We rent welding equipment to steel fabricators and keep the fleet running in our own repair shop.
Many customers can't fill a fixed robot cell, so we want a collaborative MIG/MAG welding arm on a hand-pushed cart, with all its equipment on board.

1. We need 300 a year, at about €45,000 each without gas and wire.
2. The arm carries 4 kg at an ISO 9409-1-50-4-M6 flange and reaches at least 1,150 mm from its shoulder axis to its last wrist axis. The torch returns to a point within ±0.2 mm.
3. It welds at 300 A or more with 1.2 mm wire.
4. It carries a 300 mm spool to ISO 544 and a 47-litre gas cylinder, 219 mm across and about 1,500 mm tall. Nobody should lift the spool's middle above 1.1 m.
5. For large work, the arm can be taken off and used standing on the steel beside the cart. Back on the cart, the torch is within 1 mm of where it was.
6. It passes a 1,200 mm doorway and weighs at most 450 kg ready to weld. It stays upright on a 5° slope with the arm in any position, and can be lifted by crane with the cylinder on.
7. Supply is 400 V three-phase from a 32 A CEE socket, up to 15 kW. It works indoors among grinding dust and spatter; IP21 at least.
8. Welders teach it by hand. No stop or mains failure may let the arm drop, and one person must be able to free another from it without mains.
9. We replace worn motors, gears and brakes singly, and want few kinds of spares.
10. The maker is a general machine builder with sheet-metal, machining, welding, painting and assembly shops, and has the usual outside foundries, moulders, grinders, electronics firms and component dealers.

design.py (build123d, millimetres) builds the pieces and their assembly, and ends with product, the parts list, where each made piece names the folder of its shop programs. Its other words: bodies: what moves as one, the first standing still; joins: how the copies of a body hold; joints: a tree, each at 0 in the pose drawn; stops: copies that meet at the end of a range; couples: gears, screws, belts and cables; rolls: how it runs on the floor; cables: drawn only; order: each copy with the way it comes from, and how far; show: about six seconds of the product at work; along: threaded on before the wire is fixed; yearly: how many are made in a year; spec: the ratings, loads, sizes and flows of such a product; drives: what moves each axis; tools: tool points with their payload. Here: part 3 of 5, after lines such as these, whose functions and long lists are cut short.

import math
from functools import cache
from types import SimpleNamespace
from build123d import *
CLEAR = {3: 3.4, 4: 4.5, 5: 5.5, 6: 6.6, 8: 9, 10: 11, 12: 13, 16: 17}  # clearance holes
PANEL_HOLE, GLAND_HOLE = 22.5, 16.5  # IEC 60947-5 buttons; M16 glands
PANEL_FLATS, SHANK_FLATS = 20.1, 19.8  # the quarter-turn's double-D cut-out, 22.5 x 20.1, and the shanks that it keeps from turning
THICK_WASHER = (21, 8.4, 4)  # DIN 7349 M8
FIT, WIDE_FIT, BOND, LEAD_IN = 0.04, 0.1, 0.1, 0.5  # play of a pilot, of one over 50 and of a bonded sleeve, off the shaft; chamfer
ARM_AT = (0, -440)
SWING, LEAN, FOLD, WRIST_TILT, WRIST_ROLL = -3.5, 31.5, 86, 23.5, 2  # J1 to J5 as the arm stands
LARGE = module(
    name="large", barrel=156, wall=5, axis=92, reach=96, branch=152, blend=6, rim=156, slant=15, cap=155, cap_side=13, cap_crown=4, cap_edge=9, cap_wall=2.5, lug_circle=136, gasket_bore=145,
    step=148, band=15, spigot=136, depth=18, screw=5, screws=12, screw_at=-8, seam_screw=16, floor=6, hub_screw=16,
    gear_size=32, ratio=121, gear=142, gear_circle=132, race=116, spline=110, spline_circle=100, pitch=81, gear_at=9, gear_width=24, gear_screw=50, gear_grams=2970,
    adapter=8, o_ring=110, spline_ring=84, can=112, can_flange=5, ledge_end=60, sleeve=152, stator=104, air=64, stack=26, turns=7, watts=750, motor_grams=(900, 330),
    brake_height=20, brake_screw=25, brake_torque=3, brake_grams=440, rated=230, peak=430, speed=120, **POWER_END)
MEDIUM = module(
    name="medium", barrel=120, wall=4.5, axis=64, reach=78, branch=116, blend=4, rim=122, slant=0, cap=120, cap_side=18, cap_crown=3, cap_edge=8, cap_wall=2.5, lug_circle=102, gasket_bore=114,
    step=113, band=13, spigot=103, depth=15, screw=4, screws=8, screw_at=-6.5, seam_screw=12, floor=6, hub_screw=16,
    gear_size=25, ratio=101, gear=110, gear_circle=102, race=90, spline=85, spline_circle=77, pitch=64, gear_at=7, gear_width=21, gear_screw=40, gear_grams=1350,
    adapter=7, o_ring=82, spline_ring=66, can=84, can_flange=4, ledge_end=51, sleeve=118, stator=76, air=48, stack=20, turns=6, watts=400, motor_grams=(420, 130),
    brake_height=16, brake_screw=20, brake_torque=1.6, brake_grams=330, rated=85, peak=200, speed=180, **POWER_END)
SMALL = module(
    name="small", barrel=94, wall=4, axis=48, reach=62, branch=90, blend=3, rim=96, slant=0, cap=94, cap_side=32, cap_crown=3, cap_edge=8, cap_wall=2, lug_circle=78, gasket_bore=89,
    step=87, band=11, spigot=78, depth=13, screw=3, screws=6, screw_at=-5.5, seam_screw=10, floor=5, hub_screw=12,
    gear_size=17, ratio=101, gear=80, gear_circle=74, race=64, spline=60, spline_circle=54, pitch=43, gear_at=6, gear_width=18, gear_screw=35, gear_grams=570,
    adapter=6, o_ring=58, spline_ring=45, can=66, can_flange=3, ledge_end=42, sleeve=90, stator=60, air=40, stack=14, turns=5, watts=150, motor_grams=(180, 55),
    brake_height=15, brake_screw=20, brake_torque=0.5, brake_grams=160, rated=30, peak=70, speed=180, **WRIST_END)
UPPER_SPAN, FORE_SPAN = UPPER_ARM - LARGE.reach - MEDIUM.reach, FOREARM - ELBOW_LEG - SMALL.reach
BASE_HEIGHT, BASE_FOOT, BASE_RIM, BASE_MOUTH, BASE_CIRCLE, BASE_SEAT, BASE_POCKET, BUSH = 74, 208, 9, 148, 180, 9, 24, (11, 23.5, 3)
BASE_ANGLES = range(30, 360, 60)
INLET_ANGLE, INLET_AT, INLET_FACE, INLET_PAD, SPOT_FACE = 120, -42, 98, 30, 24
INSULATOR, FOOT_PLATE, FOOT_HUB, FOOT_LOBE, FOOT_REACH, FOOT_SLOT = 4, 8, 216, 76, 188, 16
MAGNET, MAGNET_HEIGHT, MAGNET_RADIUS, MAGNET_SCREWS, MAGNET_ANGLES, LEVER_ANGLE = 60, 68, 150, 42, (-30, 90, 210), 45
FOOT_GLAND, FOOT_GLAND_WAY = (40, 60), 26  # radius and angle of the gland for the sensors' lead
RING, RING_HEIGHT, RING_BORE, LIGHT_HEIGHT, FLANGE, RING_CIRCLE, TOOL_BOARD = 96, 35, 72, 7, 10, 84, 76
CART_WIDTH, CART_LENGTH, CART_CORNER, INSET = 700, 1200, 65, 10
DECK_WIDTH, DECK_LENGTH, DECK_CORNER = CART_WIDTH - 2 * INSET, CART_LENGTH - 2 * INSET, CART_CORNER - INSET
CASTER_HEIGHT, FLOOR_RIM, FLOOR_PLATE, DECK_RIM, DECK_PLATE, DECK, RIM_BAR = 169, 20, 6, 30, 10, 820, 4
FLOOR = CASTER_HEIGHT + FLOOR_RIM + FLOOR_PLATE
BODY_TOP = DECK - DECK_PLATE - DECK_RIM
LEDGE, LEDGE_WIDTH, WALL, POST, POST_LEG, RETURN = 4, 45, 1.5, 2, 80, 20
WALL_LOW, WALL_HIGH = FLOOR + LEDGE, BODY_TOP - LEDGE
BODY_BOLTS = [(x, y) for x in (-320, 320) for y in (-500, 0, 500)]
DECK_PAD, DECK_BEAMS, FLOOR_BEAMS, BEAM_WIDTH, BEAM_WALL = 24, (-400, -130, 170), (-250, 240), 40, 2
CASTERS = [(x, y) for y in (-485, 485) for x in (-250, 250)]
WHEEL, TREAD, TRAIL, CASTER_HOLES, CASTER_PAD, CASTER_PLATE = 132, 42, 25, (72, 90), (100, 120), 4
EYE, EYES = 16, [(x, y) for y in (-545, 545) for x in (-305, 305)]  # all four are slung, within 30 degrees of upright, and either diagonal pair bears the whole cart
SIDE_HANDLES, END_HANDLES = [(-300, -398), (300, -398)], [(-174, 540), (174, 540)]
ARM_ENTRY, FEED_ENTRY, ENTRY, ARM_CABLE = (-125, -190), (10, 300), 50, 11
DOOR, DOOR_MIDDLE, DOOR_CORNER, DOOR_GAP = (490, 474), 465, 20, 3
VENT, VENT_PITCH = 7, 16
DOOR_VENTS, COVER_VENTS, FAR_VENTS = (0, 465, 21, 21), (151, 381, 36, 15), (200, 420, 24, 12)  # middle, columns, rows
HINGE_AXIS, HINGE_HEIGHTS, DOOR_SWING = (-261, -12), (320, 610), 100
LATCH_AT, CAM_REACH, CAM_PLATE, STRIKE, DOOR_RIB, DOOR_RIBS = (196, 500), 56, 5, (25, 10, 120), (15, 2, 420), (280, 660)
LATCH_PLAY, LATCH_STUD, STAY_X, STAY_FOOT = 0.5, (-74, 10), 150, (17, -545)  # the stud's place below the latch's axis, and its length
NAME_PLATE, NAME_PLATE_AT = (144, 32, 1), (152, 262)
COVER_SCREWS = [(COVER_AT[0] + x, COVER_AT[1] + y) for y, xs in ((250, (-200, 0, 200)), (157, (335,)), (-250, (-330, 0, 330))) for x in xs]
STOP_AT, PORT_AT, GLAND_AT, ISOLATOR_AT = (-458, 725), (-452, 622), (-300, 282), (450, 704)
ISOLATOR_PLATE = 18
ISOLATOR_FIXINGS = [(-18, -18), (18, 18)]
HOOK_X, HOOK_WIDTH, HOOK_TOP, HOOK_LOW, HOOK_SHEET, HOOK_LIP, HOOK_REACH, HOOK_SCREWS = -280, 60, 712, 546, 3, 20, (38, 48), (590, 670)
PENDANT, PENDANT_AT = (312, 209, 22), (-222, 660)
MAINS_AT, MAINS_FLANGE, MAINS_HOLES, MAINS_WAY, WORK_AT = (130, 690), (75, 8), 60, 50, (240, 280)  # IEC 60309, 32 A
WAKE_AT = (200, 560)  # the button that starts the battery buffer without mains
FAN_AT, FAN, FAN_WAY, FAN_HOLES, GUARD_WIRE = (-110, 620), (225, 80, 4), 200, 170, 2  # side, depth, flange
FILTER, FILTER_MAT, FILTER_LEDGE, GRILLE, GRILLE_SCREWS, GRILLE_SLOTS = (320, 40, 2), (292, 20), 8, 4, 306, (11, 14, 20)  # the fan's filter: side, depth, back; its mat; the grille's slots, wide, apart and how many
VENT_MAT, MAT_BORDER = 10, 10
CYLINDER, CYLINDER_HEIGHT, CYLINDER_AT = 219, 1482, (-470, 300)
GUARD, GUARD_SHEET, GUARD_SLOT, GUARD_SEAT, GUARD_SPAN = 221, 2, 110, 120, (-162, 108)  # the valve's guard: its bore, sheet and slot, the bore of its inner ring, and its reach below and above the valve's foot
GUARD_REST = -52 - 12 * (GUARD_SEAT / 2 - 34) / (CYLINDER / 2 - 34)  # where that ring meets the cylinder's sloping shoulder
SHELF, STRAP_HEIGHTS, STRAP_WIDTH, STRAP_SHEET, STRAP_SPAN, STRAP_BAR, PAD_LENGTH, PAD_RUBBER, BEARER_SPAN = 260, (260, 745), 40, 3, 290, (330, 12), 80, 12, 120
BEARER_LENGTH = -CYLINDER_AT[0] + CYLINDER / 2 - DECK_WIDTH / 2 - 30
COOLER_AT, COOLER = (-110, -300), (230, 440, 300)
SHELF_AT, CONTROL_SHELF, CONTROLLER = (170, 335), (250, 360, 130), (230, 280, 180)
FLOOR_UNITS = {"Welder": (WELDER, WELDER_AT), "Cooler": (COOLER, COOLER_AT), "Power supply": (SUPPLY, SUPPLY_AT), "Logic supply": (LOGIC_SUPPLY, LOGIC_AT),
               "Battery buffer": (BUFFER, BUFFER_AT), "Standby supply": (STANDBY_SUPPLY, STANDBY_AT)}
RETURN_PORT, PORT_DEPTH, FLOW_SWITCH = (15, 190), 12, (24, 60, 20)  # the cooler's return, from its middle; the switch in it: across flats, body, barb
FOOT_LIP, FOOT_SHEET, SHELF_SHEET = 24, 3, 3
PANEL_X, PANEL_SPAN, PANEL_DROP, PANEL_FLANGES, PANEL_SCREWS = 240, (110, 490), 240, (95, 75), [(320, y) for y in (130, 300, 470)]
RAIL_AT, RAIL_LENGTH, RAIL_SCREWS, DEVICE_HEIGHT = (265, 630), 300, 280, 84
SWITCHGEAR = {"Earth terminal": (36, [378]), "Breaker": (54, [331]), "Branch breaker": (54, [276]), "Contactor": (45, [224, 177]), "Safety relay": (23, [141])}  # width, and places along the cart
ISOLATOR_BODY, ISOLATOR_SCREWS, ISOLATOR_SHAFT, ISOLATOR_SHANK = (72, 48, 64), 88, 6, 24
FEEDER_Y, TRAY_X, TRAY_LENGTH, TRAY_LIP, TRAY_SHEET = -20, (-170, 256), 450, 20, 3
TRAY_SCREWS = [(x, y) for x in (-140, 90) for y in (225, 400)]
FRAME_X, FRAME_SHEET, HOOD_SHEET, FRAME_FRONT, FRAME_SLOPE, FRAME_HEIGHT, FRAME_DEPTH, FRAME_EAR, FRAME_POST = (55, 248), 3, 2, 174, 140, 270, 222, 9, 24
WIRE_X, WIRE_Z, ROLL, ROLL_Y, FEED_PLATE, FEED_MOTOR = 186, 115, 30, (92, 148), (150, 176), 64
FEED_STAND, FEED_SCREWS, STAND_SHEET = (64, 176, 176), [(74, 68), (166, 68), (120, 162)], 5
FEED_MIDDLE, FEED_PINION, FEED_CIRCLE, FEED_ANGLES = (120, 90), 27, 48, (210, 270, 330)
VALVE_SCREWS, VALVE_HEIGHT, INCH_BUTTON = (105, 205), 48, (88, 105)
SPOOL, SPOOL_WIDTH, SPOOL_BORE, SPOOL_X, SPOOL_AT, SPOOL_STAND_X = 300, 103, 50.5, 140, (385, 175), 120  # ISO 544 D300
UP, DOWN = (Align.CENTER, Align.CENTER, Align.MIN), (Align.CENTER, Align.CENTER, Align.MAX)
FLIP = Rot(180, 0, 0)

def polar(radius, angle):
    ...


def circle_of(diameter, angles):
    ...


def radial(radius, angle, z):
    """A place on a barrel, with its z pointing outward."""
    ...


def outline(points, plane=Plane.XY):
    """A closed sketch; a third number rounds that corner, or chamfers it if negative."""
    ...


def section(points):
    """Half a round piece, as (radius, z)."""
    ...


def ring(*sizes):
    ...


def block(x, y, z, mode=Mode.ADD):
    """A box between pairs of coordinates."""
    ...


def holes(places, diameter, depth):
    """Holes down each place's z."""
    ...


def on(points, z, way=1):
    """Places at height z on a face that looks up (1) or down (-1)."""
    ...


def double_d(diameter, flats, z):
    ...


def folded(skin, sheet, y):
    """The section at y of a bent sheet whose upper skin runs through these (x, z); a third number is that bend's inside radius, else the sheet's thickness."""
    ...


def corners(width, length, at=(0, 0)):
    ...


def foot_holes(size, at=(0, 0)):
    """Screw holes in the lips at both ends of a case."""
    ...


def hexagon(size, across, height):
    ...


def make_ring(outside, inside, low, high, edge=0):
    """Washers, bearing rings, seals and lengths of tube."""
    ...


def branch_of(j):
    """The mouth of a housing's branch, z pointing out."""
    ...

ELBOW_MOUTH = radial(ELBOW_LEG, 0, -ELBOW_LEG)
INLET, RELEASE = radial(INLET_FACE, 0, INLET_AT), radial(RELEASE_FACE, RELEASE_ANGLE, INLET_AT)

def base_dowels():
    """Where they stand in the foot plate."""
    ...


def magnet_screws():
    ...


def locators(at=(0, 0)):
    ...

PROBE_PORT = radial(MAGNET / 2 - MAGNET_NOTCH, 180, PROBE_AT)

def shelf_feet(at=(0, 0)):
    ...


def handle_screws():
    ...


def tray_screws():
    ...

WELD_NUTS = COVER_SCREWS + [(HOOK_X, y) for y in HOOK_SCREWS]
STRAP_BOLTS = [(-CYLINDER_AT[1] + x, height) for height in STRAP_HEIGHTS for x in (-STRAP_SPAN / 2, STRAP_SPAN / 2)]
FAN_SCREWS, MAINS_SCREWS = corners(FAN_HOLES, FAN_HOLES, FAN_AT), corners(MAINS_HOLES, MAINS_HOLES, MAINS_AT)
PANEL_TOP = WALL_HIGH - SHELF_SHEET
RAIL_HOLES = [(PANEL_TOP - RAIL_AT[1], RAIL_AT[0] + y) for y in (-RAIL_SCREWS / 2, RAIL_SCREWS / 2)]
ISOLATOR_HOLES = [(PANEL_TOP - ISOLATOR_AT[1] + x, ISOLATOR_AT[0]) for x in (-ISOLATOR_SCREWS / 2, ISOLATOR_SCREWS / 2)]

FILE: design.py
def make_cable_entry(lines):
    """A split gland that grips each of these lines (x, y, diameter); z points into the cabinet."""
    with BuildPart() as entry:
        revolve(section([(0, -DECK_PLATE - 6), (ENTRY / 2, -DECK_PLATE - 6), (ENTRY / 2, 0), (ENTRY / 2 + 7, 0), (ENTRY / 2 + 7, 20, 3), (0, 20)]))
        for x, y, diameter in lines:
            holes([(x, -y, 20)], diameter, DECK_PLATE + 26)
    return entry.part


def make_hinge_lug():
    """The fixed half of a concealed hinge, about its pin; z runs up, y into the cabinet."""
    with BuildPart() as lug:
        with Locations((0, 0, -14)):
            Cylinder(5, 14, align=UP)
        block((-5, 5), (HINGE_AXIS[1] + WALL, 0), (-14, 0))
        revolve(section([(0, 0), (2.5, 0), (2.5, 14.2), (4, 14.2), (4, 16), (0, 16)]))
    return lug.part


def make_hinge_arm():
    """A gooseneck that swings the door clear of its frame, and stops on the frame's edge."""
    edge = (-DOOR[0] / 2 - DOOR_GAP - HINGE_AXIS[0], HINGE_AXIS[1] + WALL)
    start = DOOR_SWING + math.degrees(math.atan2(edge[1], edge[0]) + math.asin(2.5 / math.hypot(*edge)))
    with BuildPart() as arm:
        with BuildSketch() as plan:
            Circle(32)
            Circle(27, mode=Mode.SUBTRACT)
            Polygon((0, 0), polar(80, -25), polar(80, 25), polar(80, start), align=None, mode=Mode.INTERSECT)
            Rectangle(31.5, 5, rotation=start, align=(Align.MIN, Align.CENTER))
            Circle(5.5)
            with Locations((24, edge[1])):
                Rectangle(30, 4, align=(Align.MIN, Align.MIN))
                Rectangle(60, 30, align=(Align.CENTER, Align.MAX), mode=Mode.SUBTRACT)
            Circle(2.53, mode=Mode.SUBTRACT)
        extrude(amount=14)
    return arm.part


LATCH_BACK = -WALL - STRIKE[1] - LATCH_PLAY


def panel_shank(length):
    Cylinder(11, length, align=DOWN)


def keyed_shank(length):
    """M22 with two flats, for a fitting that is worked by twisting."""
    extrude(double_d(22, SHANK_FLATS, 0), -length)


def make_latch_body():
    with BuildPart() as body:
        with BuildSketch():
            with Locations((0, -37)):
                RectangleRounded(28, 110, 10)
        extrude(amount=3)
        keyed_shank(-LATCH_BACK - 0.5)
        with Locations((0, LATCH_STUD[0])):
            Cylinder(2.5, LATCH_STUD[1], align=DOWN)
        holes([(0, 0, 3)], 12.1, 20)
    return body.part

def make_latch_handle():
    with BuildPart() as handle:
        with BuildSketch(Plane.XY.offset(3.05)):
            with Locations((0, -37)):
                SlotOverall(100, 19, rotation=90)
        extrude(amount=9)
        fillet(handle.edges().group_by(Axis.Z)[-1], 3)
        revolve(section([(0, LATCH_BACK), (6, LATCH_BACK), (6, 4), (0, 4)]))
        with Locations((0, 0, LATCH_BACK)):
            Box(8, 8, CAM_PLATE - 0.2, align=DOWN)
        holes(on([(0, 0)], LATCH_BACK - CAM_PLATE, -1), 6, 13)
    return handle.part


def make_stop_base():
    with BuildPart() as base:
        revolve(section([(0, 0), (29, 0), (29, 8, 3), (0, 8)]))
        panel_shank(42)
    return base.part


def make_stop_button(diameter):
    with BuildPart() as button:
        revolve(section([(0, 0), (diameter / 4, 0), (diameter / 4, 6), (diameter / 2, 8), (diameter / 2, 21, 6), (0, 23)]))
    return button.part


def make_isolator():
    """The handle's plate. Its coupling takes the switch's shaft, and lets the cover go only when it is off."""
    with BuildPart() as plate:
        with BuildSketch():
            RectangleRounded(64, 64, 6)
        extrude(amount=ISOLATOR_PLATE)
        keyed_shank(ISOLATOR_SHANK)
        holes(on(ISOLATOR_FIXINGS, 0, -1), 4, 10)
        with Locations((0, 0, -ISOLATOR_SHANK)):
            Box(ISOLATOR_SHAFT + 0.3, ISOLATOR_SHAFT + 0.3, ISOLATOR_SHANK - 2, align=UP, mode=Mode.SUBTRACT)
    return plate.part


def make_isolator_contacts():
    """The switch itself stays on the panel with its cables when the cover is off."""
    with BuildPart() as switch:
        Box(ISOLATOR_SCREWS + 14, ISOLATOR_BODY[1], FOOT_SHEET, align=UP)
        Box(*ISOLATOR_BODY, align=UP)
        Box(ISOLATOR_SHAFT, ISOLATOR_SHAFT, CART_WIDTH / 2 - PANEL_X - 4, align=UP)
        holes(on([(-ISOLATOR_SCREWS / 2, 0), (ISOLATOR_SCREWS / 2, 0)], FOOT_SHEET), CLEAR[5], FOOT_SHEET)
    return switch.part


def make_isolator_knob():
    with BuildPart() as knob:
        revolve(section([(0, 0), (28, 0), (27, 14, 4), (0, 14)]))
        with BuildSketch():
            SlotOverall(54, 13, rotation=90)
        extrude(amount=28, taper=3)
    return knob.part


def make_service_port():
    with BuildPart() as flap:
        with BuildSketch():
            RectangleRounded(54, 64, 5)
        extrude(amount=9, taper=8)
        block((-8, 8), (-30, -24), (0, 12))
        panel_shank(28)
    return flap.part


def make_work_socket():
    with BuildPart() as socket_body:
        revolve(section([(0, 16), (20, 16, -2), (20, 0), (0, 0)]))
        keyed_shank(26)
        holes([(0, 0, 16)], 13, 30)
    return socket_body.part


def make_mains_inlet():
    side, flange = MAINS_FLANGE
    with BuildPart() as inlet:
        with BuildSketch():
            RectangleRounded(side, side, 6)
            with Locations(*corners(MAINS_HOLES, MAINS_HOLES)):
                Circle(CLEAR[5] / 2, mode=Mode.SUBTRACT)
        extrude(amount=flange)
        revolve(ring(69, 63, flange, flange + 46))
        Cylinder(MAINS_WAY / 2 - 1, 26, align=DOWN)
        with Locations((0, 0, flange)), PolarLocations(15, 5):
            Cylinder(3, 36, align=UP)
    return inlet.part


def make_contact_block(diameter, length):
    """The contacts of a panel switch, which go on its shank behind the nut."""
    with BuildPart() as contacts:
        revolve(section([(11, -12), (diameter / 2, -12), (diameter / 2, -length - 12, -2), (0, -length - 12), (0, -length), (11, -length)]))
    return contacts.part


def make_gland():  # M16
    with BuildPart() as gland:
        revolve(section([(4.5, -8), (8, -8), (8, 0), (9.5, 0), (9.5, 3.5), (7.6, 3.5), (7.6, 5.5), (10.6, 5.5), (10.6, 19), (7.6, 25), (4.5, 25)]))
        with BuildSketch():
            RegularPolygon(9.5, 6, major_radius=False, rotation=30)
            Circle(4.5, mode=Mode.SUBTRACT)
        extrude(amount=3.5)
    return gland.part


PENDANT_FACE = HOOK_REACH[1] + PENDANT[2]
PENDANT_SCREEN, PENDANT_SCREEN_AT, PENDANT_STOP = (220, 166), (-16, -2), (108, 97)


def make_pendant():
    """About the middle of its face; behind it the hand grip and the hanger."""
    width, height, thick = PENDANT
    hook, lip = HOOK_TOP - PENDANT_AT[1], HOOK_REACH[0] - PENDANT_FACE
    with BuildPart() as pendant:
        extrude(outline([(-width / 2, -height / 2, 6), (width / 2, -height / 2, 6), (width / 2, height / 2 + 15, 10), (32, height / 2 + 15, 6), (22, height / 2), (-width / 2, height / 2, 12)]), -thick)
        with Locations((*PENDANT_SCREEN_AT, 0)):
            Box(PENDANT_SCREEN[0] + 2.4, PENDANT_SCREEN[1] + 2.4, 2, align=DOWN, mode=Mode.SUBTRACT)
        with BuildSketch(Plane.YZ.offset(-width / 2 - 4)):
            with Locations((32, -thick - 16)):
                RectangleRounded(122, 50, 24)
        extrude(amount=44)
        middle = HOOK_X - PENDANT_AT[0]
        block((middle - HOOK_WIDTH / 2 - 8, middle + HOOK_WIDTH / 2 + 8), (hook, hook + 34), (lip - 14, -thick))
        block((middle - HOOK_WIDTH / 2 - 0.5, middle + HOOK_WIDTH / 2 + 0.5), (hook, hook + HOOK_LIP + 2), (lip - HOOK_SHEET - 0.5, lip + 0.5), Mode.SUBTRACT)
        block((middle - HOOK_WIDTH / 2 - 0.5, middle + HOOK_WIDTH / 2 + 0.5), (hook, hook + 3), (lip - HOOK_SHEET - 4, lip), Mode.SUBTRACT)
    return pendant.part


def make_pendant_screen():
    with BuildPart() as glass:
        Box(*PENDANT_SCREEN, 1.5, align=UP)
    return glass.part


def make_gas_cylinder():
    r = CYLINDER / 2
    with BuildPart() as bottle:
        revolve(section([(0, 0), (r, 0, 8), (r, CYLINDER_HEIGHT - 12, 56), (34, CYLINDER_HEIGHT, 8), (32, CYLINDER_HEIGHT + 52, 5), (0, CYLINDER_HEIGHT + 52)]))
    return bottle.part


def make_regulator():
    """Valve and flow regulator; the outlet points toward +x."""
    with BuildPart() as valve:
        revolve(section([(0, 0), (14, 0), (14, 40), (6, 40), (6, 46), (24, 46, 2), (24, 58, 4), (0, 58)]))
        with Locations(radial(0, 0, 22)):
            Cylinder(9, 110, align=UP)
            with Locations((0, 0, 70)):
                Cylinder(20, 40, align=UP)
    return valve.part


def make_case(size, hole=CLEAR[5]):
    """A bought case with a lip at each end to screw it down."""
    with BuildPart() as case:
        Box(*size, align=UP)
        fillet(case.edges().filter_by(Axis.Y).group_by(Axis.Z)[-1], 10)
        with Locations((0, -size[1] / 2, 0.75 * size[2])):
            Box(0.7 * size[0], 6, 0.25 * size[2], mode=Mode.SUBTRACT)
        with Locations(*[(0, -size[1] / 2, size[2] * (0.18 + 0.07 * k)) for k in range(5)]):
            Box(0.7 * size[0], 6, 0.03 * size[2], mode=Mode.SUBTRACT)
        Box(size[0], size[1] + 2 * FOOT_LIP, FOOT_SHEET, align=UP)
        holes(on(foot_holes(size), FOOT_SHEET), hole, FOOT_SHEET)
    return case.part


COOLER_RETURN = Pos(*RETURN_PORT, COOLER[2])


def make_cooler():
    with BuildPart() as cooler:
        add(make_case(COOLER))
        holes([COOLER_RETURN], 16, PORT_DEPTH + 2)
    return cooler.part


def make_flow_switch():
    """A piston with a reed contact beside it. It stands in the return, so that it sees only coolant that has passed the torch."""
    across, body, barb = FLOW_SWITCH
    with BuildPart() as switch:
        hexagon(8, across, body)
        revolve(section([(2.5, -PORT_DEPTH), (8, -PORT_DEPTH, -LEAD_IN), (8, body), (4, body), (4, body + barb - 6), (4.6, body + barb - 6), (3.5, body + barb), (2.5, body + barb)]))
        block((-7, 7), (-across, 2 - across / 2), (12, body - 12))
    return switch.part


def make_din_rail():  # EN 60715, 35 x 7.5
    with BuildPart() as rail:
        extrude(outline([(-13.5, 0), (13.5, 0), (13.5, 6.5), (17.5, 6.5), (17.5, 7.5), (12.5, 7.5), (12.5, 1), (-12.5, 1), (-12.5, 7.5), (-17.5, 7.5), (-17.5, 6.5), (-13.5, 6.5)], Plane.XZ), RAIL_LENGTH / 2, both=True)
        holes(on([(0, -RAIL_SCREWS / 2), (0, RAIL_SCREWS / 2)], 1), CLEAR[5], 1)
    return rail.part


def make_rail_device(width):
    """Two springy catches snap behind the rail's lips."""
    half = [(16, 7.5), (16, 24), (17.5, 24), (17.5, 6.5), (17, 6.5), (17, 5.8), (17.5, 4), (19, 4), (19, 24), (20.5, 24), (20.5, 4), (DEVICE_HEIGHT / 2, 4), (DEVICE_HEIGHT / 2, 52), (22, 52), (22, 72)]
    with BuildPart() as device:
        extrude(outline(half + [(-x, z) for x, z in half[::-1]], Plane.XZ), width / 2, both=True)
    return device.part


def make_fan():
    side, depth, flange = FAN
    with BuildPart() as fan:
        with BuildSketch(Plane.XY, Plane.XY.offset(depth - flange)):
            RectangleRounded(side, side, 12)
            Circle(FAN_WAY / 2, mode=Mode.SUBTRACT)
            with Locations(*corners(FAN_HOLES, FAN_HOLES)):
                Circle(CLEAR[5] / 2, mode=Mode.SUBTRACT)
        extrude(amount=flange)
        revolve(ring(FAN_WAY + 8, FAN_WAY, 0, depth))
        with BuildSketch(Plane.XY.offset(10)):
            Circle(45)
            with PolarLocations(72, 7):
                Rectangle(60, 3)
        extrude(amount=depth - 20)
    return fan.part


def make_fan_guard():  # rings 6 apart
    with BuildPart() as guard:
        with BuildSketch():
            for radius in range(FAN_WAY // 2 + 2, 4, -8):
                Circle(radius)
                Circle(radius - GUARD_WIRE, mode=Mode.SUBTRACT)
            for angle in (45, 135):
                Rectangle(FAN_HOLES * math.sqrt(2), 2 * GUARD_WIRE, rotation=angle)
            with Locations(*corners(FAN_HOLES, FAN_HOLES)):
                Circle(6)
                Circle(CLEAR[5] / 2, mode=Mode.SUBTRACT)
        extrude(amount=GUARD_WIRE)
    return guard.part


def grille_screws(z):
    return on(corners(GRILLE_SCREWS, GRILLE_SCREWS - 100), z)


def make_filter_frame():
    """Shares the fan's screws. The mat lies on a ledge, so that the fan draws through all of it: 500 m3/h at 1.8 m/s."""
    (side, depth, back), (mat, thick) = FILTER, FILTER_MAT
    with BuildPart() as frame:
        with BuildSketch():
            RectangleRounded(side, side, 10)
        extrude(amount=depth)
        for width, deep in ((mat, thick), (mat - 2 * FILTER_LEDGE, depth - back)):
            with Locations((0, 0, depth)):
                Box(width, width, deep, align=DOWN, mode=Mode.SUBTRACT)
        holes([(0, 0, back)], FAN_WAY, back)
        holes(on(corners(FAN_HOLES, FAN_HOLES), back), CLEAR[5], back)
        holes(grille_screws(depth), 4, 10)
    return frame.part


def make_filter_mat():
    with BuildPart() as mat:
        Box(FILTER_MAT[0], FILTER_MAT[0], FILTER_MAT[1], align=DOWN)
    return mat.part


def make_filter_grille():
    wide, apart, count = GRILLE_SLOTS
    half = FILTER_MAT[0] / 2 - FILTER_LEDGE
    with BuildPart() as grille:
        with BuildSketch():
            RectangleRounded(FILTER[0], FILTER[0], 10)
            with GridLocations(half + 2, apart, 2, count):
                Rectangle(half - 4, wide, mode=Mode.SUBTRACT)
        extrude(amount=GRILLE)
        holes(grille_screws(GRILLE), CLEAR[4], GRILLE)
    return grille.part


def mat_size(vents):
    """Of the mat behind a field of vents, with its magnetic border."""
    return (vents[2] - 0.5) * VENT_PITCH + VENT + 2 * MAT_BORDER, (vents[3] - 1) * VENT_PITCH + VENT + 2 * MAT_BORDER


def make_vent_mat(vents):
    """Keeps dust and sparks out while the fan stands."""
    with BuildPart() as mat:
        Box(*mat_size(vents), VENT_MAT, align=DOWN)
    return mat.part


# ================================================================ wire feeder: y from its front, z above the deck
TRAY_SKIN = [(TRAY_X[0] + TRAY_SHEET, TRAY_LIP), (TRAY_X[0] + TRAY_SHEET, TRAY_SHEET), (TRAY_X[1] - TRAY_SHEET, TRAY_SHEET), (TRAY_X[1] - TRAY_SHEET, TRAY_LIP)]
TRAY_WAY = (FEED_ENTRY[0], FEED_ENTRY[1] - FEEDER_Y)


def make_feeder_tray():
    with BuildPart() as tray:
        extrude(folded(TRAY_SKIN, TRAY_SHEET, -6), TRAY_LENGTH, dir=(0, 1, 0))
        holes(on(TRAY_SCREWS, TRAY_SHEET), CLEAR[6], TRAY_SHEET)
        holes(on([TRAY_WAY], TRAY_SHEET), ENTRY + 22, TRAY_SHEET)
    return tray.part


def make_feeder_side():
    """Lies flat: x from the feeder's front, y up."""
    top, post = FRAME_HEIGHT + FRAME_EAR, FRAME_POST
    with BuildPart() as side:
        extrude(outline([(0, TRAY_SHEET), (FRAME_DEPTH, TRAY_SHEET), (FRAME_DEPTH, top, 10), (FRAME_SLOPE + 22, top, 8), (FRAME_SLOPE + 12, FRAME_HEIGHT), (FRAME_SLOPE, FRAME_HEIGHT, 4), (0, FRAME_FRONT, 4)]), FRAME_SHEET)
        extrude(outline([(post, post, 6), (FRAME_DEPTH - post - 6, post, 6), (FRAME_DEPTH - post - 6, FRAME_HEIGHT - post - 4, 6), (FRAME_SLOPE + 4, FRAME_HEIGHT - post - 4, 10), (post, FRAME_FRONT - 12, 10)]),
                FRAME_SHEET, mode=Mode.SUBTRACT)
    return side.part


HOOD_SKIN = [(TRAY_SHEET, 0), (FRAME_FRONT, 0), (FRAME_HEIGHT, -FRAME_SLOPE), (FRAME_HEIGHT, 12 - FRAME_DEPTH)]
HOOD_ANGLE = math.degrees(math.atan2(FRAME_SLOPE, FRAME_HEIGHT - FRAME_FRONT))
HOOD_SLOPE = Pos(FRAME_FRONT, 0, 0) * Rot(0, HOOD_ANGLE, 0)
HOOD_BUTTON = HOOD_SLOPE * Pos(INCH_BUTTON[1], -INCH_BUTTON[0])


def make_feeder_hood():
    """Front, slope and top in one sheet; x runs up the front, and y to the left across it."""
    left, right = -FRAME_X[0] - FRAME_SHEET, -FRAME_X[1] + FRAME_SHEET
    with BuildPart() as hood:
        extrude(folded(HOOD_SKIN, HOOD_SHEET, right), left - right, dir=(0, 1, 0))
        near, far = -WIRE_X - 46, -WIRE_X + 46
        extrude(outline([(WIRE_Z - 28, near, 10), (FRAME_FRONT + 5, near), (FRAME_FRONT + 5, far), (WIRE_Z - 28, far, 10)]), -12, mode=Mode.SUBTRACT)  # the hose's opening runs through the bend
        extrude(HOOD_SLOPE * outline([(-5, near), (58, near, 10), (58, far, 10), (-5, far)]), -12, mode=Mode.SUBTRACT)
        extrude(HOOD_SLOPE * outline([(*corners(30, 104, (122, -WIRE_X + 8))[k], 10) for k in (0, 1, 3, 2)]), -HOOD_SHEET, mode=Mode.SUBTRACT)  # hand hold
        block((0, 15), (-225, -100), (-HOOD_SHEET, 0), Mode.SUBTRACT)
        holes([HOOD_BUTTON], PANEL_HOLE, HOOD_SHEET)
        holes(on([(VALVE_HEIGHT, -x) for x in VALVE_SCREWS], 0), CLEAR[4], HOOD_SHEET)
    return hood.part


def make_feed_stand():
    front, back, top = FEED_STAND
    with BuildPart() as stand:
        extrude(outline([(front, TRAY_SHEET), (back, TRAY_SHEET), (back, top, 8), (front, top, 8)]), STAND_SHEET)
        holes(on([FEED_MIDDLE], STAND_SHEET), FEED_MOTOR + 2, STAND_SHEET)
        holes(on(FEED_SCREWS, STAND_SHEET), CLEAR[6], STAND_SHEET)
    return stand.part


def make_spool_stand():
    y, z = SPOOL_AT
    with BuildPart() as stand:
        extrude(outline([(y - 120, TRAY_SHEET), (y - 10, TRAY_SHEET), (y + 34, z + 30, 24), (y - 30, z + 30, 24)]), STAND_SHEET)
        holes(on([SPOOL_AT], STAND_SHEET), CLEAR[12], STAND_SHEET)
    return stand.part


def make_feed_head():
    """The insulated plate with its guides, pressure arms and idlers; lies like the stands, z across the cart."""
    thick, wire = FEED_PLATE[1] - FEED_PLATE[0], WIRE_X - FEED_PLATE[0]
    with BuildPart() as head:
        extrude(outline([(62, 58, 8), (178, 58, 8), (178, 172, 8), (62, 172, 8)]), thick)
        with Locations(*on([(y, WIRE_Z + ROLL / 2 + 0.5) for y in ROLL_Y], thick)):
            Cylinder(ROLL / 2, 18, align=UP)
        for y, way in zip(ROLL_Y, (-1, 1)):
            block((y - 22, y + 22), (WIRE_Z + ROLL + 2, WIRE_Z + ROLL + 14), (thick, thick + 20))
            with Locations(Pos(y + 8 * way, WIRE_Z + ROLL + 14, wire) * Rot(-90, 0, 0)):
                Cylinder(9, 22, align=UP)
        for span in ((62, 75), (110, 130), (165, 178)):
            block(span, (WIRE_Z - 9, WIRE_Z + 9), (thick, thick + 19))
        holes([Pos(180, WIRE_Z, wire) * Rot(0, 90, 0)], 2, 120)
        holes([Pos(62, WIRE_Z, wire) * Rot(0, -90, 0)], 12, 11)
        holes(on([(y, WIRE_Z - ROLL / 2 - 0.5) for y in ROLL_Y], thick), 10.05, 20)
        holes(on(FEED_SCREWS, 0, -1), 6, 12)
        holes(on([FEED_MIDDLE], thick), 11, thick)
        holes([Pos(*FEED_MIDDLE) * at for at in on(circle_of(FEED_CIRCLE, FEED_ANGLES), thick)], CLEAR[5], thick)
    return head.part


def make_feed_motor():
    with BuildPart() as motor:
        revolve(section([(0, 0), (FEED_MOTOR / 2, 0), (FEED_MOTOR / 2, -80, 6), (0, -80)]))
        holes([(0, 0, 0)], 10.05, 20)
        holes(on(circle_of(FEED_CIRCLE, FEED_ANGLES), 0), 5, 12)
    return motor.part


def make_feed_pinion():
    """The gear motor's output, which turns both rolls."""
    thick = FEED_PLATE[1] - FEED_PLATE[0]
    with BuildPart() as pinion:
        revolve(section([(0, -20), (5, -20), (5, thick + 0.5), (FEED_PINION / 2, thick + 0.5), (FEED_PINION / 2, thick + 8), (0, thick + 8)]))
    return pinion.part


def make_feed_roll():
    with BuildPart() as roll:
        revolve(section([(0, -20), (5, -20), (5, 0.5), (ROLL / 2, 0.5), (ROLL / 2, 9), (ROLL / 2 - 0.6, 10), (ROLL / 2, 11), (ROLL / 2, 18), (8, 18), (8, 24, 2), (0, 24)]))
    return roll.part


def make_torch_socket():
    """A Euro connector with the hose's plug in it; z runs out of the feed head."""
    with BuildPart() as plug:
        revolve(section([(1, -10), (6, -10), (6, 0), (9, 0), (9, 6), (18, 6), (18, 22), (24, 22), (24, 46, 4), (17, 54), (1, 54)]))
    return plug.part


def make_gas_valve():
    """Solenoid valve and terminals in a case; z runs back from the hood."""
    with BuildPart() as valve:
        Box(56, 130, 34, align=UP)
        fillet(valve.edges().filter_by(Axis.Z), 5)
        holes(on([(0, y - sum(VALVE_SCREWS) / 2) for y in VALVE_SCREWS], 0, -1), 4, 10)
    return valve.part


def make_spool_spindle():
    with BuildPart() as spindle:
        revolve(section([(0, -20), (6, -20), (6, 0), (18, 0), (18, 8), (10, 8), (10, 100), (15, 100), (15, 106), (0, 106)]))
    return spindle.part


SPOOL_SEAT = SPOOL_X - SPOOL_STAND_X - STAND_SHEET


def make_spool_hub():
    """With its friction brake and the pin that drives the spool."""
    with BuildPart() as hub:
        revolve(section([(10.05, 8), (52, 8), (52, SPOOL_SEAT), (25, SPOOL_SEAT), (25, SPOOL_SEAT + SPOOL_WIDTH + 12), (16, SPOOL_SEAT + SPOOL_WIDTH + 12), (16, 100), (10.05, 100)]))
        with Locations((44.5, 0, SPOOL_SEAT)):
            Cylinder(4.8, 12, align=UP)
    return hub.part


def make_spool_nut():
    with BuildPart() as nut:
        revolve(section([(25, 0), (36, 0), (34, 12, 3), (25, 12)]))
    return nut.part


def make_spool():
    with BuildPart() as spool:
        revolve(section([(SPOOL_BORE / 2, 0), (SPOOL / 2, 0, 2), (SPOOL / 2, 6, 2), (60, 6), (60, SPOOL_WIDTH - 6), (SPOOL / 2, SPOOL_WIDTH - 6, 2), (SPOOL / 2, SPOOL_WIDTH, 2), (SPOOL_BORE / 2, SPOOL_WIDTH)]))
        with BuildSketch():
            for angle in range(0, 360, 90):
                with BuildLine(mode=Mode.PRIVATE) as arc:
                    CenterArc((0, 0), 114, angle - 19, 38)
                SlotArc(arc.edge(), 30)
        extrude(amount=SPOOL_WIDTH, dir=(0, 0, 1), mode=Mode.SUBTRACT)
        holes(on([(44.5, 0)], 0, -1), 10, 14)
    return spool.part


def make_wire_coil():
    return make_ring(164, 120, 6, SPOOL_WIDTH - 6)


# ================================================================ where each copy stands, what it moves with, and how it goes in
places, bodies, joins, order, joints, couples, drives, cables = {}, {"cart": []}, [], [], [], [], [], []


def put(name, at, body="cart"):
    places.setdefault(name, []).append(at)
    copy = f"{name}-{len(places[name])}"
    bodies.setdefault(body, []).append(copy)
    return copy


def put_all(name, ats, body="cart"):
    return [put(name, at, body) for at in ats]


def point(at, x=0, y=0, z=0):
    return list((at * Pos(x, y, z)).position)


def way(at, x=0, y=0, z=1):
    return list(((at * Pos(x, y, z)).position - at.position).normalized())


def step(copies, at=None, side=1, travel=60):
    """These copies come in along the z of a place, from that side."""
    copies = [copies] if isinstance(copies, str) else copies
    return {"put": copies, "from": way(at, z=side), "travel": travel} if at is not None else {"put": copies}


def fasten(name, ats, body="cart"):
    """Screws or nuts that all come in along their own z."""
    return step(put_all(name, ats, body), ats[0])


def group(name, *steps):
    order.append({"group": name, "steps": list(steps)})
    return "@" + name


def join(kind, first, *others):
    joins.extend([first, other, kind] for other in others)


def hinge(name, parent, child, at, **more):
    joints.append({"name": name, "type": "hinge", "on": parent, "moves": child, "at": point(at), "axis": way(at), **more})


def face(origin, x_dir, z_dir):
    return Plane(origin, x_dir, z_dir).location


HERE = Pos()
FRONT, NEAR = face((0, -CART_LENGTH / 2, 0), (1, 0, 0), (0, -1, 0)), face((CART_WIDTH / 2, 0, 0), (0, 1, 0), (1, 0, 0))
REAR, FAR = Rot(0, 0, 180) * FRONT, Rot(0, 0, 180) * NEAR


def welded_under(plate, copies):
    """Fillet welds, stitched, to the underside of a plate."""
    join("weld", plate, *copies)
    return [step(copy, HERE, -1) for copy in copies]


def panel_mounted(name, at, behind=WALL, size=22, body="cart"):
    """A fitting through a panel, and its nut behind it."""
    fitting = put(name, at, body)
    return fitting, fasten(f"Panel nut M{size}", [at * Pos(0, 0, -behind) * FLIP], body)


def welded_stud(name, to, at, body="cart"):
    stud = put(name, at, body)
    join("weld", stud, to)
    return step(stud, at, 1, 30)


def vent_mat(name, sheet, outside, vents, body="cart"):
    """A filter mat that clings to the inside of a sheet."""
    mat = put(name, outside * Pos(*vents[:2], -WALL), body)
    join("magnet", mat, sheet)
    return step(mat, outside, -1)


def bolted(screw, size, frame, points, top, under):
    """Screws from above one level, and lock nuts from beneath the other."""
    return [fasten(screw, [frame * at for at in on(points, top)]), fasten(f"Lock nut M{size}", [frame * at for at in on(points, under, -1)])]


# Each part of the cabinet that is painted on its own has an earth stud, masked
EARTH_STUDS = {"floor": Pos(-10, 440, FLOOR), "deck": Pos(-60, 440, DECK - DECK_PLATE) * FLIP, "rear": REAR * Pos(40, 560, -WALL) * FLIP, "front": FRONT * Pos(-190, 740, -WALL) * FLIP,
               "door": FRONT * Pos(-190, 682, -WALL) * FLIP, "cover": NEAR * Pos(415, 660) * FLIP}
DOOR_STAY = FRONT * Pos(STAY_X, DOOR_RIBS[1] - DOOR_RIB[1], -WALL - sum(DOOR_RIB[:2]) / 2) * Rot(90, 0, 0)
FLOOR_STAY = Pos(*STAY_FOOT, FLOOR)

# ---------------------------------------------------------------- floor and casters
floor = put("Floor plate", Pos(0, 0, FLOOR - FLOOR_PLATE))
under_floor = [*put_all("Floor rim", [Pos(0, 0, CASTER_HEIGHT) * Rot(0, 0, a) for a in (0, 180)]),
               *put_all("Floor beam", [Pos(0, y, CASTER_HEIGHT + FLOOR_RIM / 2) for y in FLOOR_BEAMS]),
               *put_all("Shelf bearer", [Pos(-(DECK_WIDTH + BEARER_LENGTH) / 2, CYLINDER_AT[1] + y, CASTER_HEIGHT + FLOOR_RIM / 2) for y in (-BEARER_SPAN / 2, BEARER_SPAN / 2)]),
               *put_all("Caster pad", on(CASTERS, CASTER_HEIGHT))]
order += [step(floor), *welded_under(floor, under_floor), welded_stud("Earth stud", floor, EARTH_STUDS["floor"]), welded_stud("Stay stud", floor, FLOOR_STAY)]
join("weld", "Floor rim-1", "Floor rim-2", "Floor beam-1")
join("weld", "Floor rim-2", "Floor beam-2", "Shelf bearer-1", "Shelf bearer-2")
for n, y in enumerate((-BEARER_SPAN / 2, BEARER_SPAN / 2), 1):
    at = face((-DECK_WIDTH / 2 - BEARER_LENGTH, CYLINDER_AT[1] + y, CASTER_HEIGHT + FLOOR_RIM / 2), (0, 1, 0), (-1, 0, 0))
    order.append(step(put("Tube plug", at), at))
    join("press", f"Shelf bearer-{n}", f"Tube plug-{n}")
wheels = []
for n, (x, y) in enumerate(CASTERS, 1):
    swivel = Pos(x, y, CASTER_HEIGHT) * Rot(0, 0, 180 if y < 0 else 0)
    axle = swivel * Pos(0, TRAIL, WHEEL / 2 - CASTER_HEIGHT) * Rot(0, 90, 0)
    caster = [put("Caster plate", swivel), put("Caster fork", swivel, f"fork {n}"), put("Caster wheel", axle, f"wheel {n}"), put("Caster tyre", axle, f"wheel {n}")]
    order += [step(caster, HERE, -1), fasten("Screw M8x20", on(corners(*CASTER_HOLES, (x, y)), CASTER_HEIGHT - CASTER_PLATE, -1))]
    hinge(f"swivel {n}", "cart", f"fork {n}", swivel)
    hinge(f"wheel {n}", f"fork {n}", f"wheel {n}", axle)
    wheels.append([f"wheel {n}", caster[3]])

# ---------------------------------------------------------------- body: posts and walls are spot-welded at their returns, and stitched to the ledges
sides = [(FRONT, CART_WIDTH, "Front wall"), (NEAR, CART_LENGTH, "Near wall"), (REAR, CART_WIDTH, "Rear wall"), (FAR, CART_LENGTH, "Far wall")]
ledges = put_all("Ledge", [Pos(0, 0, FLOOR), Pos(0, 0, WALL_HIGH)])
posts = put_all("Corner post", [at * Pos(width / 2, 0, 0) for at, width, _ in sides])
walls = [put(name, at) for at, _, name in sides]
for k in range(4):
    join("weld", walls[k], posts[k], posts[k - 1], *ledges)
    join("weld", posts[k], *ledges)
strike = put("Strike", FRONT * Pos(DOOR[0] / 2 + DOOR_GAP, LATCH_AT[1], -WALL - STRIKE[1] / 2))
pins = [FRONT * Pos(HINGE_AXIS[0], height, HINGE_AXIS[1]) * Rot(-90, 0, 0) for height in HINGE_HEIGHTS]
lugs, goosenecks = put_all("Hinge lug", pins), put_all("Hinge arm", pins, "door")
door, ribs = put("Door", FRONT, "door"), put_all("Door rib", [FRONT * Pos(0, height, -WALL) * FLIP for height in DOOR_RIBS], "door")
join("weld", walls[0], strike, *lugs)
join("weld", door, *ribs, *goosenecks)
STRAPS = [FAR * Pos(-CYLINDER_AT[1], height) for height in STRAP_HEIGHTS]
strap_bars, weld_nuts = put_all("Strap bar", [at * Pos(0, 0, -WALL) for at in STRAPS]), put_all("Weld nut", [NEAR * at for at in on(WELD_NUTS, -WALL, -1)])
deck_nuts = put_all("Weld nut M8", on(BODY_BOLTS, WALL_HIGH, -1))
join("weld", walls[3], *strap_bars)
for nuts, sheet in ((weld_nuts, walls[1]), (deck_nuts, ledges[1])):
    for nut in nuts:
        join("weld", nut, sheet)
upper_ledge = group("upper ledge", step(ledges[1]), step(deck_nuts, HERE, -1))
leaf = group("door", step(door), step(ribs, FRONT, -1), welded_stud("Earth stud", door, EARTH_STUDS["door"], "door"), welded_stud("Stay stud", ribs[1], DOOR_STAY, "door"))
body = group("body", step(ledges[0]), step(posts, HERE), *[step(copy, at) for copy, (at, _, _) in zip(walls, sides)], step(upper_ledge, HERE), step(strike, FRONT, -1),
             step(strap_bars, FAR, -1), step(weld_nuts, NEAR, -1), welded_stud("Earth stud", walls[0], EARTH_STUDS["front"]), welded_stud("Earth stud", walls[2], EARTH_STUDS["rear"]),
             step(leaf, FRONT), *[step(list(pair), FRONT, -1) for pair in zip(lugs, goosenecks)])
order += [step(body, HERE, 1, 100), *[{"put": [put("Screw M8x20", Pos(x, y, WALL_LOW))], "path": [[0, 0, 40], [-x / 4, 0, 0], [0, 0, 620]]} for x, y in BODY_BOLTS],
          fasten("Lock nut M8", on(BODY_BOLTS, FLOOR - FLOOR_PLATE, -1))]

latch = FRONT * Pos(*LATCH_AT)
latch_body, latch_nut = panel_mounted("Latch body", latch, body="door")
latch_handle, cam = put("Latch handle", latch, "latch"), put("Latch cam", latch * Pos(0, 0, LATCH_BACK - CAM_PLATE), "latch")
name_plate = put("Name plate", FRONT * Pos(*NAME_PLATE_AT), "door")
join("glue", door, name_plate)
order += [step([latch_body, latch_handle], FRONT), latch_nut, fasten("Lock nut M5", [latch * Pos(0, LATCH_STUD[0], -WALL) * FLIP], "door"), step(cam, FRONT, -1),
          fasten("Button screw M6x12", [latch * Pos(0, 0, LATCH_BACK - CAM_PLATE) * FLIP], "latch"), step(name_plate, FRONT),
          vent_mat("Door mat", door, FRONT, DOOR_VENTS, "door"), vent_mat("Wall mat", walls[3], FAR, FAR_VENTS)]
hinge("door", "cart", "door", pins[0] * FLIP, range=[0, DOOR_SWING], after={"latch": 90}, holds_by="hand")
hinge("latch", "door", "latch", latch, holds_by=[latch_handle, latch_body])  # a quarter turn between stops inside the latch
stops = [{"joint": "door", "at": 0, "between": [door, strike]}, {"joint": "door", "at": DOOR_SWING, "between": [goosenecks[0], walls[0]]}]  # the rope stay comes taut at the same angle, and takes the force

# ---------------------------------------------------------------- fittings in the walls
STOP_PLACE = NEAR * Pos(*STOP_AT)
for name, at in (("Stop base", STOP_PLACE), ("Service port", NEAR * Pos(*PORT_AT)), ("Work socket", REAR * Pos(*WORK_AT)), ("Wake button", REAR * Pos(*WAKE_AT))):
    fitting, nut = panel_mounted(name, at)
    order += [step([fitting, put("Stop button", at * Pos(0, 0, 8))] if name == "Stop base" else fitting, at), nut]
gland, nut = panel_mounted("Gland", NEAR * Pos(*GLAND_AT), size=16)
order += [step(gland, NEAR), nut,
          step(put("Mains inlet", REAR * Pos(*MAINS_AT)), REAR), *bolted("Button screw M5x16", 5, REAR, MAINS_SCREWS, MAINS_FLANGE[1], -WALL)]

bottle, pads, straps = put("Gas cylinder", Pos(*CYLINDER_AT, FLOOR)), put_all("Cylinder pad", STRAPS), put_all("Cylinder strap", STRAPS)
REGULATOR = Pos(*CYLINDER_AT, FLOOR + CYLINDER_HEIGHT + 52) * Rot(0, 0, 131)
join("glue", walls[3], *pads)
join("rests", bottle, floor)
guard = [put("Guard shell", REGULATOR), put("Guard ring", REGULATOR * Pos(0, 0, GUARD_REST)), put("Guard lid", REGULATOR * Pos(0, 0, GUARD_SPAN[1]))]
join("weld", guard[0], *guard[1:])
join("rests", guard[1], bottle)
valve_guard = group("valve guard", step(guard[0]), step(guard[1], REGULATOR, -1, 120), step(guard[2], REGULATOR))
order += [step(pads, FAR), step([bottle, put("Regulator", REGULATOR)], FAR, 1, 300), step(straps, FAR, 1, 260),
          fasten("Screw M8x16", [FAR * at for at in on(STRAP_BOLTS, STRAP_SHEET)]), step(valve_guard, HERE, 1, 260)]

# ---------------------------------------------------------------- what stands in the cabinet
for name, (size, at) in FLOOR_UNITS.items():
    order += [step(put(name, Pos(*at, FLOOR)), HERE, 1, 620), fasten("Screw M5x8", on(foot_holes(size, at), FLOOR + FOOT_SHEET))]
FLOW_AT, INTAKE = Pos(*COOLER_AT, FLOOR) * COOLER_RETURN, REAR * Pos(*FAN_AT)
order.append(fasten("Flow switch", [FLOW_AT]))
SHELF_TOP = FLOOR + CONTROL_SHELF[2]
controls = group("controls", step(put("Control shelf", Pos(*SHELF_AT, FLOOR) * Rot(0, 0, 90))), step(put("Controller", Pos(*SHELF_AT, SHELF_TOP)), HERE),
                 *bolted("Button screw M5x16", 5, HERE, foot_holes(CONTROLLER, SHELF_AT), SHELF_TOP + FOOT_SHEET, SHELF_TOP - SHELF_SHEET))

order += [step(controls, HERE, 1, 620), fasten("Screw M5x8", on(shelf_feet(SHELF_AT), FLOOR + SHELF_SHEET)),
          step(put("Fan", INTAKE * Pos(0, 0, -WALL) * FLIP), REAR, -1), step(put("Filter frame", INTAKE), REAR), step(put("Fan guard", INTAKE * Pos(0, 0, FILTER[2])), REAR),
          fasten("Button screw M5x20", [REAR * at for at in on(FAN_SCREWS, FILTER[2] + GUARD_WIRE)])]
for x, y in FAN_SCREWS:  # these nuts go in from the side, between the fan's flanges
    order.append({"put": [put("Lock nut M5", REAR * Pos(x, y, -WALL - FAN[2]) * FLIP)], "path": [[0, -30, 0], [math.copysign(45, FAN_AT[0] - x), 0, 0], [0, -100, 0]]})
# The fan blows inward through its filter, so that air leaves by vents, louvres, drains and the door's gap, and draws no dust in there
order += [*[step(put(name, INTAKE * Pos(0, 0, FILTER[1])), REAR) for name in ("Filter mat", "Filter grille")], fasten("Button screw M4x10", [INTAKE * at for at in grille_screws(FILTER[1] + GRILLE)])]
PANEL_FACE = face((PANEL_X, 0, PANEL_TOP), (0, 0, -1), (1, 0, 0))
rail = put("DIN rail", PANEL_FACE * Pos(PANEL_TOP - RAIL_AT[1], RAIL_AT[0]))
devices = [put(name, PANEL_FACE * Pos(PANEL_TOP - RAIL_AT[1], y)) for name, (_, along) in SWITCHGEAR.items() for y in along]
join("snap", rail, *devices)
switchgear = group("switchgear", step(put("Switch panel", PANEL_FACE)), step(rail, PANEL_FACE), *bolted("Button screw M5x12", 5, PANEL_FACE, RAIL_HOLES, 1, -SHELF_SHEET), step(devices, PANEL_FACE),
                   step(put("Isolator contacts", PANEL_FACE * Pos(PANEL_TOP - ISOLATOR_AT[1], ISOLATOR_AT[0])), PANEL_FACE),
                   *bolted("Button screw M5x16", 5, PANEL_FACE, ISOLATOR_HOLES, FOOT_SHEET, -SHELF_SHEET))
order += [{"put": [switchgear], "path": [[-100, 0, 0], [0, 0, 300]]}, *bolted("Button screw M5x16", 5, HERE, PANEL_SCREWS, BODY_TOP, PANEL_TOP),
          step(put("Stop contacts", STOP_PLACE), NEAR, -1)]

# ---------------------------------------------------------------- deck, service cover and pendant
deck = put("Deck plate", Pos(0, 0, DECK - DECK_PLATE))
under_deck = [*put_all("Deck pad", on(BODY_BOLTS, BODY_TOP)), *put_all("Deck rim", [Pos(0, 0, BODY_TOP) * Rot(0, 0, a) for a in (0, 180)]),
              *put_all("Deck beam", [Pos(0, y, BODY_TOP + DECK_RIM / 2) for y in DECK_BEAMS])]
handles = [*put_all("Side handle", [Pos(*at, DECK) * Rot(0, 0, 90) for at in SIDE_HANDLES]), *put_all("End handle", on(END_HANDLES, DECK))]
entries = []
for name, at in zip(("Arm cable entry", "Feeder cable entry"), on([ARM_ENTRY, FEED_ENTRY], DECK - DECK_PLATE, -1)):
    entry, nut = panel_mounted(name, at, DECK_PLATE, ENTRY)
    entries += [step(entry, at), nut]
join("weld", "Deck rim-1", "Deck rim-2", "Deck beam-1", "Deck beam-2")
join("weld", "Deck rim-2", "Deck beam-3")
locating = [step(put_all("Locating post", on(locators(ARM_AT), DECK)), HERE), fasten("Thick washer", on(locators(ARM_AT), DECK - DECK_PLATE, -1)),
            fasten("Screw M8x30", on(locators(ARM_AT), DECK - DECK_PLATE - THICK_WASHER[2], -1))]
eyes = put_all("Eye bolt", [Pos(x, y, DECK) * Rot(0, 0, math.degrees(math.atan2(y, x))) for x, y in EYES])  # each ring lies in the plane of its sling
top = group("deck", step(deck), *welded_under(deck, under_deck), welded_stud("Earth stud", deck, EARTH_STUDS["deck"]), step(handles, HERE), fasten("Screw M8x20", on(handle_screws(), DECK - DECK_PLATE, -1)),
            step(eyes, HERE), fasten("Nut M16", on(EYES, DECK - DECK_PLATE, -1)), *locating, *entries)
order += [step(top, HERE), fasten("Sunk screw M8x55", on(BODY_BOLTS, DECK - 0.1))]

ISOLATOR = NEAR * Pos(*ISOLATOR_AT, WALL)
isolator, nut = panel_mounted("Isolator", ISOLATOR)
lid = put("Service cover", NEAR * Pos(0, 0, WALL))
cover = group("service cover", step(lid), welded_stud("Earth stud", lid, EARTH_STUDS["cover"]), step([isolator, put("Isolator knob", ISOLATOR * Pos(0, 0, ISOLATOR_PLATE))], NEAR), nut,
              fasten("Button screw M4x10", [ISOLATOR * at for at in on(ISOLATOR_FIXINGS, -WALL, -1)]), vent_mat("Cover mat", lid, NEAR * Pos(0, 0, WALL), COVER_VENTS))
hook = put("Pendant hook", NEAR * Pos(HOOK_X, 0) * Rot(0, 0, -90))
TABLET = NEAR * Pos(*PENDANT_AT, PENDANT_FACE)
pendant = [put("Pendant", TABLET), put("Pendant screen", TABLET * Pos(*PENDANT_SCREEN_AT, -2)), put("Pendant stop", TABLET * Pos(*PENDANT_STOP))]
join("rests", pendant[0], hook)
order += [step(cover, NEAR, 1, 100), fasten("Button screw M4x8", [NEAR * at for at in on(COVER_SCREWS, WALL)]), step(hook, NEAR),
          fasten("Button screw M4x10", [NEAR * Pos(HOOK_X, y, HOOK_SHEET) for y in HOOK_SCREWS]), {"put": pendant, "path": [[0, 0, HOOK_LIP + 4], [80, 0, 0]]}]

# ---------------------------------------------------------------- wire feeder
FEEDER = Pos(0, FEEDER_Y, DECK)
HOOD = FEEDER * face((0, 0, 0), (0, 0, 1), (0, -1, 0))


def across(x):
    """A plane across the feeder: x from its front, y up."""
    return FEEDER * face((x, 0, 0), (0, 1, 0), (1, 0, 0))


tray, hood = put("Feeder tray", FEEDER), put("Feeder hood", HOOD)
stands = [put("Feed stand", across(FEED_PLATE[0] - STAND_SHEET)), put("Spool stand", across(SPOOL_STAND_X))]
cheeks = put_all("Feeder side", [across(FRAME_X[0]), across(FRAME_X[1] - FRAME_SHEET)])
join("weld", tray, *stands, *cheeks, hood)
join("weld", hood, *cheeks)
HEAD, SPINDLE = across(FEED_PLATE[0]), across(SPOOL_STAND_X + STAND_SHEET) * Pos(*SPOOL_AT)
EURO, PINION = HEAD * Pos(62, WIRE_Z, WIRE_X - FEED_PLATE[0]) * Rot(0, -90, 0), HEAD * Pos(*FEED_MIDDLE)
rolls = [HEAD * Pos(y, WIRE_Z - ROLL / 2 - 0.5, FEED_PLATE[1] - FEED_PLATE[0]) for y in ROLL_Y]
feed = [put("Feed head", HEAD), put("Feed motor", PINION), put("Feed pinion", PINION, "feed pinion"), put("Feed roll", rolls[0], "front roll"), put("Feed roll", rolls[1], "rear roll")]
feed_unit = group("wire drive", step(feed), fasten("Screw M5x35", [PINION * at for at in on(circle_of(FEED_CIRCLE, FEED_ANGLES), FEED_PLATE[1] - FEED_PLATE[0])]))
hub = [put("Spool spindle", SPINDLE), put("Spool hub", SPINDLE, "spool")]
reel = [put(name, SPINDLE * Pos(0, 0, SPOOL_SEAT), "spool") for name in ("Spool", "Wire coil")]
inch, nut = panel_mounted("Inch button", HOOD * HOOD_BUTTON, HOOD_SHEET)
feeder = group("feeder", step(tray), step(stands, HERE), step(cheeks, HERE), step(hood, HERE), step(inch, HOOD * HOOD_BUTTON), {**nut, "travel": 25},
               {"put": [put("Gas valve", HOOD * Pos(VALVE_HEIGHT, -sum(VALVE_SCREWS) / 2, -HOOD_SHEET) * FLIP)], "path": [[0, 25, 8], [200, 0, 0]]},
               fasten("Button screw M4x8", [HOOD * Pos(VALVE_HEIGHT, -x) for x in VALVE_SCREWS]), step(feed_unit, HEAD, 1, 200),
               fasten("Screw M6x16", [HEAD * at for at in on(FEED_SCREWS, -STAND_SHEET, -1)]), step(put("Torch socket", EURO), EURO, 1, 80),
               step(hub, SPINDLE), fasten("Lock nut M12", [SPINDLE * Pos(0, 0, -STAND_SHEET) * FLIP]))
order += [step(feeder, HERE), fasten("Screw M6x12", on(tray_screws(), DECK + TRAY_SHEET)), step(reel, SPINDLE, 1, 130),
          fasten("Spool nut", [SPINDLE * Pos(0, 0, SPOOL_SEAT + SPOOL_WIDTH)], "spool")]
hinge("spool", "cart", "spool", SPINDLE, holds_by=hub[::-1])
hinge("wire feed", "cart", "feed pinion", PINION)
for name, at, roll in zip(("front roll", "rear roll"), rolls, feed[3:]):
    hinge(name, "cart", name, at)
    couples.append({"follows": name, "drive": "wire feed", "ratio": -FEED_PINION / ROLL, "between": [roll, feed[2]], "unit": True})
drives.append({"joint": "wire feed", "by": [feed[1], feed[2]], "rated": 1.8, "peak": 4, "speed": 1560, "brake": False})  # 130 N on the wire at 22 m a minute

# ---------------------------------------------------------------- magnetic foot and base
FOOT = Pos(*ARM_AT, DECK)
FOOT_TOP = MAGNET_HEIGHT + FOOT_PLATE
SEAM_1 = FOOT * Pos(0, 0, FOOT_TOP + INSULATOR + BASE_HEIGHT) * Rot(0, 0, INLET_ANGLE)
MAGNETS = [FOOT * Rot(0, 0, angle) * Pos(MAGNET_RADIUS, 0) for angle in MAGNET_ANGLES]
foot_plate = put("Foot plate", FOOT * Pos(0, 0, MAGNET_HEIGHT))
steps = [step(foot_plate)]
for n, at in enumerate(MAGNETS, 1):
    magnet = [put("Magnet", at), put("Magnet lever", at * Rot(0, 0, LEVER_ANGLE), f"magnet {n}")]
    steps += [step(magnet, at * Rot(0, 90, 0), 1, 80), fasten("Magnet sensor", [at * PROBE_PORT])]
    join("magnet", magnet[0], deck)
    hinge(f"magnet {n}", "cart", f"magnet {n}", at, holds_by=magnet[::-1])  # half a turn between stops inside the magnet
base, bolts = put("Base", SEAM_1), [FOOT * at for at in on(circle_of(BASE_CIRCLE, BASE_ANGLES), FOOT_TOP + INSULATOR + BASE_SEAT)]
dowels = put_all("Base dowel", [FOOT * at for at in on(base_dowels(), MAGNET_HEIGHT)])
join("glue", foot_plate, *dowels)
foot = group("foot", *steps, fasten("Screw M6x16", [FOOT * at for at in on(magnet_screws(), FOOT_TOP)]), step(dowels, HERE), fasten("Gland", [FOOT * Pos(*polar(*FOOT_GLAND), FOOT_TOP)]),
             step(put("Insulating board", FOOT * Pos(0, 0, FOOT_TOP)), HERE), step(base, HERE), fasten("Insulating bush", bolts), fasten("Thick washer", [at * Pos(0, 0, BUSH[2]) for at in bolts]),
             fasten("Screw M8x30", [at * Pos(0, 0, BUSH[2] + THICK_WASHER[2]) for at in bolts]), fasten("Arm inlet", [SEAM_1 * INLET]), fasten("Release button", [SEAM_1 * RELEASE]))
order.append(step(foot, HERE, 1, 100))

# ---------------------------------------------------------------- the arm's frames: each joint's housing, and the socket that its hub stands in
HOUSING_1 = SEAM_1 * Rot(0, 0, SWING - INLET_ANGLE)
SEAM_2 = HOUSING_1 * branch_of(LARGE)
HOUSING_2 = SEAM_2 * Rot(0, 0, 180 - LEAN)
UPPER_ROOT = HOUSING_2 * branch_of(LARGE)
UPPER_END = UPPER_ROOT * Pos(0, 0, UPPER_SPAN) * FLIP
HOUSING_3 = UPPER_END * branch_of(MEDIUM).inverse()
SEAM_3 = HOUSING_3 * Rot(0, 0, -FOLD)
FORE_ROOT = SEAM_3 * ELBOW_MOUTH
FORE_END = FORE_ROOT * Pos(0, 0, FORE_SPAN) * Rot(0, 180, 0)
HOUSING_4 = FORE_END * branch_of(SMALL).inverse()
SEAM_4 = HOUSING_4 * Rot(0, 0, 180 - WRIST_TILT)
HOUSING_5 = SEAM_4 * branch_of(SMALL).inverse()
SEAM_5 = HOUSING_5 * Rot(0, 0, WRIST_ROLL - 90)
HOUSING_6 = SEAM_5 * branch_of(SMALL).inverse()
SEAM_6 = HOUSING_6 * Rot(0, 0, 180)
TOOL = SEAM_6 * Pos(0, 0, -RING_HEIGHT - LIGHT_HEIGHT - FLANGE) * FLIP

# Name, size, housing's frame, socket's frame, the housing's link, the hub's link, range from the pose.
# The controller stores each joint's count of whole turns, and the brakes keep it true while the power is off.
# These are the joints' own ranges: the controller's safety-rated limits keep the arm off the cart and itself, and the torch's hose out of the wrist
AXES = [("J1", LARGE, HOUSING_1, SEAM_1, "shoulder", "cart", [-360 - SWING, 360 - SWING]),
        ("J2", LARGE, HOUSING_2, SEAM_2, "upper arm", "shoulder", [-180 + LEAN, 180 + LEAN]),
        ("J3", MEDIUM, HOUSING_3, SEAM_3, "upper arm", "forearm", [-340 + FOLD, -20 + FOLD]),
        ("J4", SMALL, HOUSING_4, SEAM_4, "forearm", "wrist 1", [-360 + WRIST_TILT, 360 + WRIST_TILT]),
        ("J5", SMALL, HOUSING_5, SEAM_5, "wrist 1", "wrist 2", [-360 - WRIST_ROLL, 360 - WRIST_ROLL]),
        ("J6", SMALL, HOUSING_6, SEAM_6, "wrist 2", "flange", [-180, 180])]
BASE_OUT = ("J1", "J2")  # here the housing turns, and the hub stands still
